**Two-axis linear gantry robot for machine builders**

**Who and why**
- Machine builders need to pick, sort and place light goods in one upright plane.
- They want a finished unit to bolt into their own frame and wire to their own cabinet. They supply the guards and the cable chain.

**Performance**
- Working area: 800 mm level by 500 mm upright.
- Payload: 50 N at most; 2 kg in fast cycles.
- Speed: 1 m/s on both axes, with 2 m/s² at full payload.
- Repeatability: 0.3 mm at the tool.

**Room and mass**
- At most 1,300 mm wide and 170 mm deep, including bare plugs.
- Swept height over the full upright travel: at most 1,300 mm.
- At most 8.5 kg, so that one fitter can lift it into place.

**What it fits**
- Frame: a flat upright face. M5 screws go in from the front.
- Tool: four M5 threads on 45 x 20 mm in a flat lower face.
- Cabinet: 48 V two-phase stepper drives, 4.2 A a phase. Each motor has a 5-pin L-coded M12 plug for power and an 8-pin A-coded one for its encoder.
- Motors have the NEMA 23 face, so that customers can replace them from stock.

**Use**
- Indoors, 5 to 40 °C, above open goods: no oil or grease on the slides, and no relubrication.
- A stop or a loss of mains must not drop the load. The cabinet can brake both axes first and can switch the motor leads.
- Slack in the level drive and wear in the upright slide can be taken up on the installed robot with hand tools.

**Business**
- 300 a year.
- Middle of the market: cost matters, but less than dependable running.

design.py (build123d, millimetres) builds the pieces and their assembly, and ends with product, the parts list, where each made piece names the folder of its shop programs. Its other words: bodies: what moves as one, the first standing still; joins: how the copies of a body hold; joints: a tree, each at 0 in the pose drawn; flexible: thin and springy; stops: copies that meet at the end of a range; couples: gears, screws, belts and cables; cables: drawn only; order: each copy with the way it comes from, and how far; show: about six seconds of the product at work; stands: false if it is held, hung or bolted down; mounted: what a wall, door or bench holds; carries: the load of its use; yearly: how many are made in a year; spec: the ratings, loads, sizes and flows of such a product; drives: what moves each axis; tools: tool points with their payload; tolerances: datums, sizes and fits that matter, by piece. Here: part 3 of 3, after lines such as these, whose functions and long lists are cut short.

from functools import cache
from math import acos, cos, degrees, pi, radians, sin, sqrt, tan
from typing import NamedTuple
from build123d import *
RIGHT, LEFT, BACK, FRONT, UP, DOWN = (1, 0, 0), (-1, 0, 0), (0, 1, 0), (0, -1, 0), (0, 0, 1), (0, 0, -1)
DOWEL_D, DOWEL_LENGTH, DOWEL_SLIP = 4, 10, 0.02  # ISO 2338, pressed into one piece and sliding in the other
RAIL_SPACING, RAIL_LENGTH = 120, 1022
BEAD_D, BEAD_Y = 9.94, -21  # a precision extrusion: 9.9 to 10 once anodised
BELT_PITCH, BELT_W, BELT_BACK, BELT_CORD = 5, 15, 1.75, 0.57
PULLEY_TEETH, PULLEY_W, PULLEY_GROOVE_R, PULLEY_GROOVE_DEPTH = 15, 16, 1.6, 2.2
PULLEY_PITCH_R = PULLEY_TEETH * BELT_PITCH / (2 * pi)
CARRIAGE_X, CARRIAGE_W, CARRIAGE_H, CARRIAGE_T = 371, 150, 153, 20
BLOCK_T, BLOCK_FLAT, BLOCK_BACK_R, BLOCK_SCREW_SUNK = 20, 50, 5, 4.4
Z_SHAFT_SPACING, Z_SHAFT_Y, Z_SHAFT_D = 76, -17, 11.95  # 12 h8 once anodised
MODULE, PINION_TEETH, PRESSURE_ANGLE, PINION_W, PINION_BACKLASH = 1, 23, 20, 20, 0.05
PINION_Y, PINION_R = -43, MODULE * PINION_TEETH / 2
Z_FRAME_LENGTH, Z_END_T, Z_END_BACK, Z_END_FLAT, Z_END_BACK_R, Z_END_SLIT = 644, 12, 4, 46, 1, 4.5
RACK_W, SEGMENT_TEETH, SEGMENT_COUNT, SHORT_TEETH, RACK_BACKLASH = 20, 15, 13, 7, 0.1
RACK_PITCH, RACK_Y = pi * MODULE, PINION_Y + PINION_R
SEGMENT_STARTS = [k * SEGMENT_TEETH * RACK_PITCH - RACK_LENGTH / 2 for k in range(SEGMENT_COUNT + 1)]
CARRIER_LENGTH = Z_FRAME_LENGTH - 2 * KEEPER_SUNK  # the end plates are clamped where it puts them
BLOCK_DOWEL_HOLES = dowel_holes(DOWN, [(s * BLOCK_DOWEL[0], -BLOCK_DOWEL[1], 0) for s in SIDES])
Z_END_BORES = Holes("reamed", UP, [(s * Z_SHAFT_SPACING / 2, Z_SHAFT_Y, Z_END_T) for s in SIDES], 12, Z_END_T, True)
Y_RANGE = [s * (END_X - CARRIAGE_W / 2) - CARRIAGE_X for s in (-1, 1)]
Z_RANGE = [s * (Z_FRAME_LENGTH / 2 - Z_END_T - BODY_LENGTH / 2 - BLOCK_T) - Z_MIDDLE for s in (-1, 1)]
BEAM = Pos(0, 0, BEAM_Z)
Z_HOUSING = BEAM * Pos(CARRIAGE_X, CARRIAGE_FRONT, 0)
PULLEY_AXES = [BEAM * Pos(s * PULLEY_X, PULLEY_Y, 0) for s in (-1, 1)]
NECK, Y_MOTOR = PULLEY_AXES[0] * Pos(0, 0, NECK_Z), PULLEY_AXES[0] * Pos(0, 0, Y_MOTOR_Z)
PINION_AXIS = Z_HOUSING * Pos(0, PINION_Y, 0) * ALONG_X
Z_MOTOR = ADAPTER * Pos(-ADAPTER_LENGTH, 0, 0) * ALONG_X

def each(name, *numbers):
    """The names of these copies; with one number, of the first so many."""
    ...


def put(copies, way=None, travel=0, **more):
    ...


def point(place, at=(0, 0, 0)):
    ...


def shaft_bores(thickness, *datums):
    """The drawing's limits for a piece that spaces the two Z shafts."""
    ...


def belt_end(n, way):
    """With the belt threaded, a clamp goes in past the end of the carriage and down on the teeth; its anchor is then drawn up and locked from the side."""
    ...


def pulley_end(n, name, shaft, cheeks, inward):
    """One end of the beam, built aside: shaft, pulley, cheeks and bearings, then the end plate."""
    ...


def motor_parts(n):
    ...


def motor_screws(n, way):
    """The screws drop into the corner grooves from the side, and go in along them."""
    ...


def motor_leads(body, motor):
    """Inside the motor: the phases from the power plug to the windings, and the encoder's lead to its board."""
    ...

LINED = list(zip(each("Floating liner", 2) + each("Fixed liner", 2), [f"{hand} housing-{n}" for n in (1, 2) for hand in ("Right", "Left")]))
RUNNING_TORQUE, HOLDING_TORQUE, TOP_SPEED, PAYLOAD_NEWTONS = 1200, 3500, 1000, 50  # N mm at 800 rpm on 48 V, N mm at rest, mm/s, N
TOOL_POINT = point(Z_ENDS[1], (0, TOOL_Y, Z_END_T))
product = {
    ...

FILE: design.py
    "joints": [
        {"name": "Y", "type": "slide", "on": "beam", "moves": "carriage", "at": point(BEAM, (CARRIAGE_X, BEAD_Y, -RAIL_SPACING / 2)), "axis": RIGHT, "range": Y_RANGE},
        {"name": "Z", "type": "slide", "on": "carriage", "moves": "z frame", "at": point(Z_HOUSING, (Z_SHAFT_SPACING / 2, Z_SHAFT_Y, 0)), "axis": UP, "range": Z_RANGE},
        {"name": "Y motor", "type": "hinge", "on": "beam", "moves": "y drive", "at": point(PULLEY_AXES[0]), "axis": UP},
        {"name": "Y idler", "type": "hinge", "on": "beam", "moves": "idler", "at": point(PULLEY_AXES[1]), "axis": UP},
        {"name": "Z motor", "type": "hinge", "on": "carriage", "moves": "z drive", "at": point(PINION_AXIS), "axis": RIGHT},
    ],
    "stops": [
        *[{"joint": "Y", "at": at, "between": ["Carriage plate-1", plate]} for at, plate in zip(Y_RANGE, each("End plate", 2))],
        *[{"joint": "Z", "at": at, "between": [f"Z end plate-{n}", f"Guide block-{n}"]} for n, at in enumerate(Z_RANGE, 1)],
    ],
    "couples": [
        {"follows": "Y motor", "drive": "Y", "ratio": 360 / (PULLEY_TEETH * BELT_PITCH), "between": ["Pulley-1", "Belt clamp-2"], "belt": "Belt-1"},
        {"follows": "Y idler", "drive": "Y", "ratio": 360 / (PULLEY_TEETH * BELT_PITCH), "between": ["Pulley-2", "Belt clamp-1"], "belt": "Belt-1"},
        {"follows": "Z motor", "drive": "Z", "ratio": 360 / (PINION_TEETH * RACK_PITCH), "between": ["Pinion-1", "Rack segment-12"]},
    ],
    # With 5 kg, both axes at 2 m/s2 and a friction of 0.15, Y needs 50 N. Z needs 94 N as it starts from the bottom, where the motor has
    # its peak, and 86 N as it reaches 1 m/s, 250 higher; with the 2 kg of fast cycles, 40 N.
    "drives": [
        {"joint": "Y", "by": ["Motor case-1", "Motor rotor-1"], "rated": round(RUNNING_TORQUE / PULLEY_PITCH_R), "peak": round(0.8 * HOLDING_TORQUE / PULLEY_PITCH_R), "speed": TOP_SPEED, "brake": False},
        {"joint": "Z", "by": ["Motor case-2", "Motor rotor-2"], "rated": round(RUNNING_TORQUE / PINION_R), "peak": round(0.8 * HOLDING_TORQUE / PINION_R), "speed": TOP_SPEED, "brake": False},
    ],
    "tools": [{"on": "Z end plate-2", "at": TOOL_POINT, "payload_kg": 5}],
    "carries": [{"on": ["Z end plate-2"], "newtons": PAYLOAD_NEWTONS}],
    # The supply and the drives stand in a cabinet of their own; the robot is sold with bare M12 plugs on its motors. The user's cable chain
    # to the Z motor is screwed to the rails' free holes and the carriage's spare M4 threads.
    # 48 V, 10 A, from the cabinet's supply, with a 50 J buffer and a brake chopper: two stepper drives, each 4.2 A a phase (6 A peak).
    #   Y drive -> Power plug-1, Z drive -> Power plug-2 (12 A a pin: A, /A, B, /B, earth to the case) -> four 0.75 mm2 leads -> the windings.
    # 24 V, 1 A, buffered and not switched by the stop button: the drives' logic and inputs, and the safety relay.
    # 5 V, 0.1 A, from each drive: Encoder plug-1 and -2 (8 pins: 5 V, 0 V, A, /A, B, /B, N, /N) -> an 8-core lead -> the encoder's board.
    # Stop button, guard door or loss of mains (stop category 1): both drives brake to rest within 0.5 s, on the buffer if need be. After 0.7 s
    #   the safety relay cuts the 48 V, and a contactor that drops with it shorts both Z windings, until the drive holds the axis again.
    #   Shorted (0.65 ohm, 3.2 mH, 0.59 N m/A) they brake with up to 1.1 N m against the full load's 0.65: Z doesn't fall, but creeps down
    #   at 15 mm/s at most and meets its stop with 1 mJ.
    # There is no holding brake, fan or limit switch: each axis homes slowly against a stop and takes the encoder's index, and the
    # controller keeps it 10 from the stops. Belt and rack are open: the robot works behind the user's guard.
    "cables": motor_leads("beam", Y_MOTOR) + motor_leads("carriage", Z_MOTOR),
    "order": [
        put(each("Cross tie", 5)), put(each("Tie spacer", 10), BACK, 20), put(each("Spacer screw", 10), FRONT, 35), put(each("Rail", 2), FRONT, 20),
        *[{"group": f"housing {n}", "steps": [put(seat), put(sleeve, RIGHT, 32)]} for n, (sleeve, seat) in enumerate(LINED, 1)],
        {"group": "slide", "steps": [
            put("Carriage plate-1"), put(each("Housing dowel", 8), BACK, 12), *[put(f"@housing {n}", BACK, 12) for n in range(1, 5)],
            put(each("Corner screw", 4), FRONT, 35), put("Belt anchor-1", RIGHT, 40), put("Belt anchor-2", LEFT, 40)]},
        put("@slide", RIGHT, 220),
        pulley_end(1, "drive end", "Drive shaft-1", ["Motor cheek-1", "Fork cheek-1"], RIGHT), put("@drive end", LEFT, 20),
        pulley_end(2, "idler end", "Idler shaft-1", each("Fork cheek", 2, 3), LEFT), put("@idler end", RIGHT, 20),
        put(each("End clamp screw", 4), FRONT, 35), put(each("Rail screw", 10), FRONT, 20),
        put("Belt-1", in_place="threaded"), *belt_end(1, RIGHT), *belt_end(2, LEFT),
        put("Motor neck-1", DOWN, 15),
        {"group": "y hub", "steps": [put("Y stub hub-1"), put("Y hub screw-1", BACK, 20), put("Y spider-1", DOWN, 12)]}, put("@y hub", DOWN, 25),
        put("Motor plate-1", DOWN, 12), put(each("Neck screw", 4), DOWN, 45), put(each("Cross screw", 2), FRONT, 20),
        {"group": "y motor", "steps": [put(motor_parts(1)), put("Y motor hub-1", UP, 16), put("Y hub screw-2", BACK, 20)]}, put("@y motor", DOWN, 26),
        *motor_screws(1, DOWN),
        {"group": "rack", "steps": [put("Rack carrier-1"), *[step for n, (name, z) in enumerate(zip(each("Rack segment", SEGMENT_COUNT) + ["Short segment-1"], SEGMENT_STARTS), 1)
                                                             for step in (put(name, UP, round(CARRIER_LENGTH / 2 - z) + 5), put(f"Rack pin-{n}", BACK, 15))]]},
        *[{"group": f"block {n}", "steps": [put(f"Guide block-{n}"), put(each("Z liner", 2 * n - 1, 2 * n), way, 24)]} for n, way in ((1, DOWN), (2, UP))],
        {"group": "z unit", "steps": [
            put("Z body-1"), put(each("Body dowel", 2), BACK, 12), put(each("Body dowel", 3, 4), UP, 12), put(each("Body dowel", 5, 6), DOWN, 12), put("Slide pad-1", FRONT, 15),
            put("@block 1", UP, 10), put(each("Block screw", 2), UP, 32), put("@block 2", DOWN, 10), put(each("Block screw", 3, 4), DOWN, 32),
            put(each("Z shaft", 2), DOWN, 170), put("@rack", FRONT, 25),
            *[step for n, way in ((1, UP), (2, DOWN)) for step in (
                put(f"Z end plate-{n}", way, 15), put(f"Rack keeper-{n}", way, 8), put(each("Keeper screw", 2 * n - 1, 2 * n), way, 20))],
            put(each("Shaft clamp screw", 1, 4), RIGHT, 22), put(each("Shaft clamp screw", 2, 3), LEFT, 22),
            put(each("Liner screw", 1, 4), RIGHT, 22), put(each("Liner screw", 2, 3), LEFT, 22),
            put("Pinion cover-1", FRONT, 20), put(each("Cover screw", 4), BACK, 32)]},
        put("@z unit", FRONT, 10), put(each("Body screw", 4), BACK, 60),
        {"group": "pinion set", "steps": [
            put("Pinion shaft-1"), put("Key-3", BACK, 6), put("Pinion-1", RIGHT, 32), put("Pinion spacer-1", RIGHT, 12),
            put(["Pinion bearing inner-1", "Pinion bearing outer-1"], RIGHT, 8), put(["Stub bearing inner-1", "Stub bearing outer-1"], LEFT, 32)]},
        put("@pinion set", LEFT, 48), put("Z adapter-1", LEFT, 25),
        {"group": "z coupling", "steps": [put("Z stub hub-1"), put("Z spider-1", LEFT, 14), put("Z motor hub-1", LEFT, 14), put(each("Z hub screw", 2), FRONT, 25)]}, put("@z coupling", LEFT, 45),
        put(each("Adapter screw", 4), LEFT, 60), put(motor_parts(2), LEFT, 24), *motor_screws(2, LEFT),
    ],
    "show": [
        {"move": {"Z": 440}, "seconds": 1}, {"move": {"Y": -750}, "seconds": 1.3}, {"move": {"Z": 10}, "seconds": 1},
        {"move": {"Z": 300}, "seconds": 0.8}, {"move": {"Y": 0}, "seconds": 1.3}, {"move": {"Z": 0}, "seconds": 0.8},
    ],
    # Neither Z shaft floats, so blocks and end plates space them alike; each block's liner screws are set with its end plate run up to it
    "tolerances": {
        "Guide block": shaft_bores(BLOCK_T, *[[x, y, DOWEL_LENGTH / 4] for x, y, _ in BLOCK_DOWEL_HOLES.at]),
        "Z end plate": shaft_bores(Z_END_T, *[[x, y, Z_END_T / 2] for x, y, _ in Z_END_BORES.at]),
    },
    "stands": False,
    "mounted": each("Tie spacer", 10),
    "spec": {"size": [1152, 153, 644], "grams": 7700, "volts": 48, "mates": [["Motor plate-1", "NEMA 23"], ["Z adapter-1", "NEMA 23"]]},
}
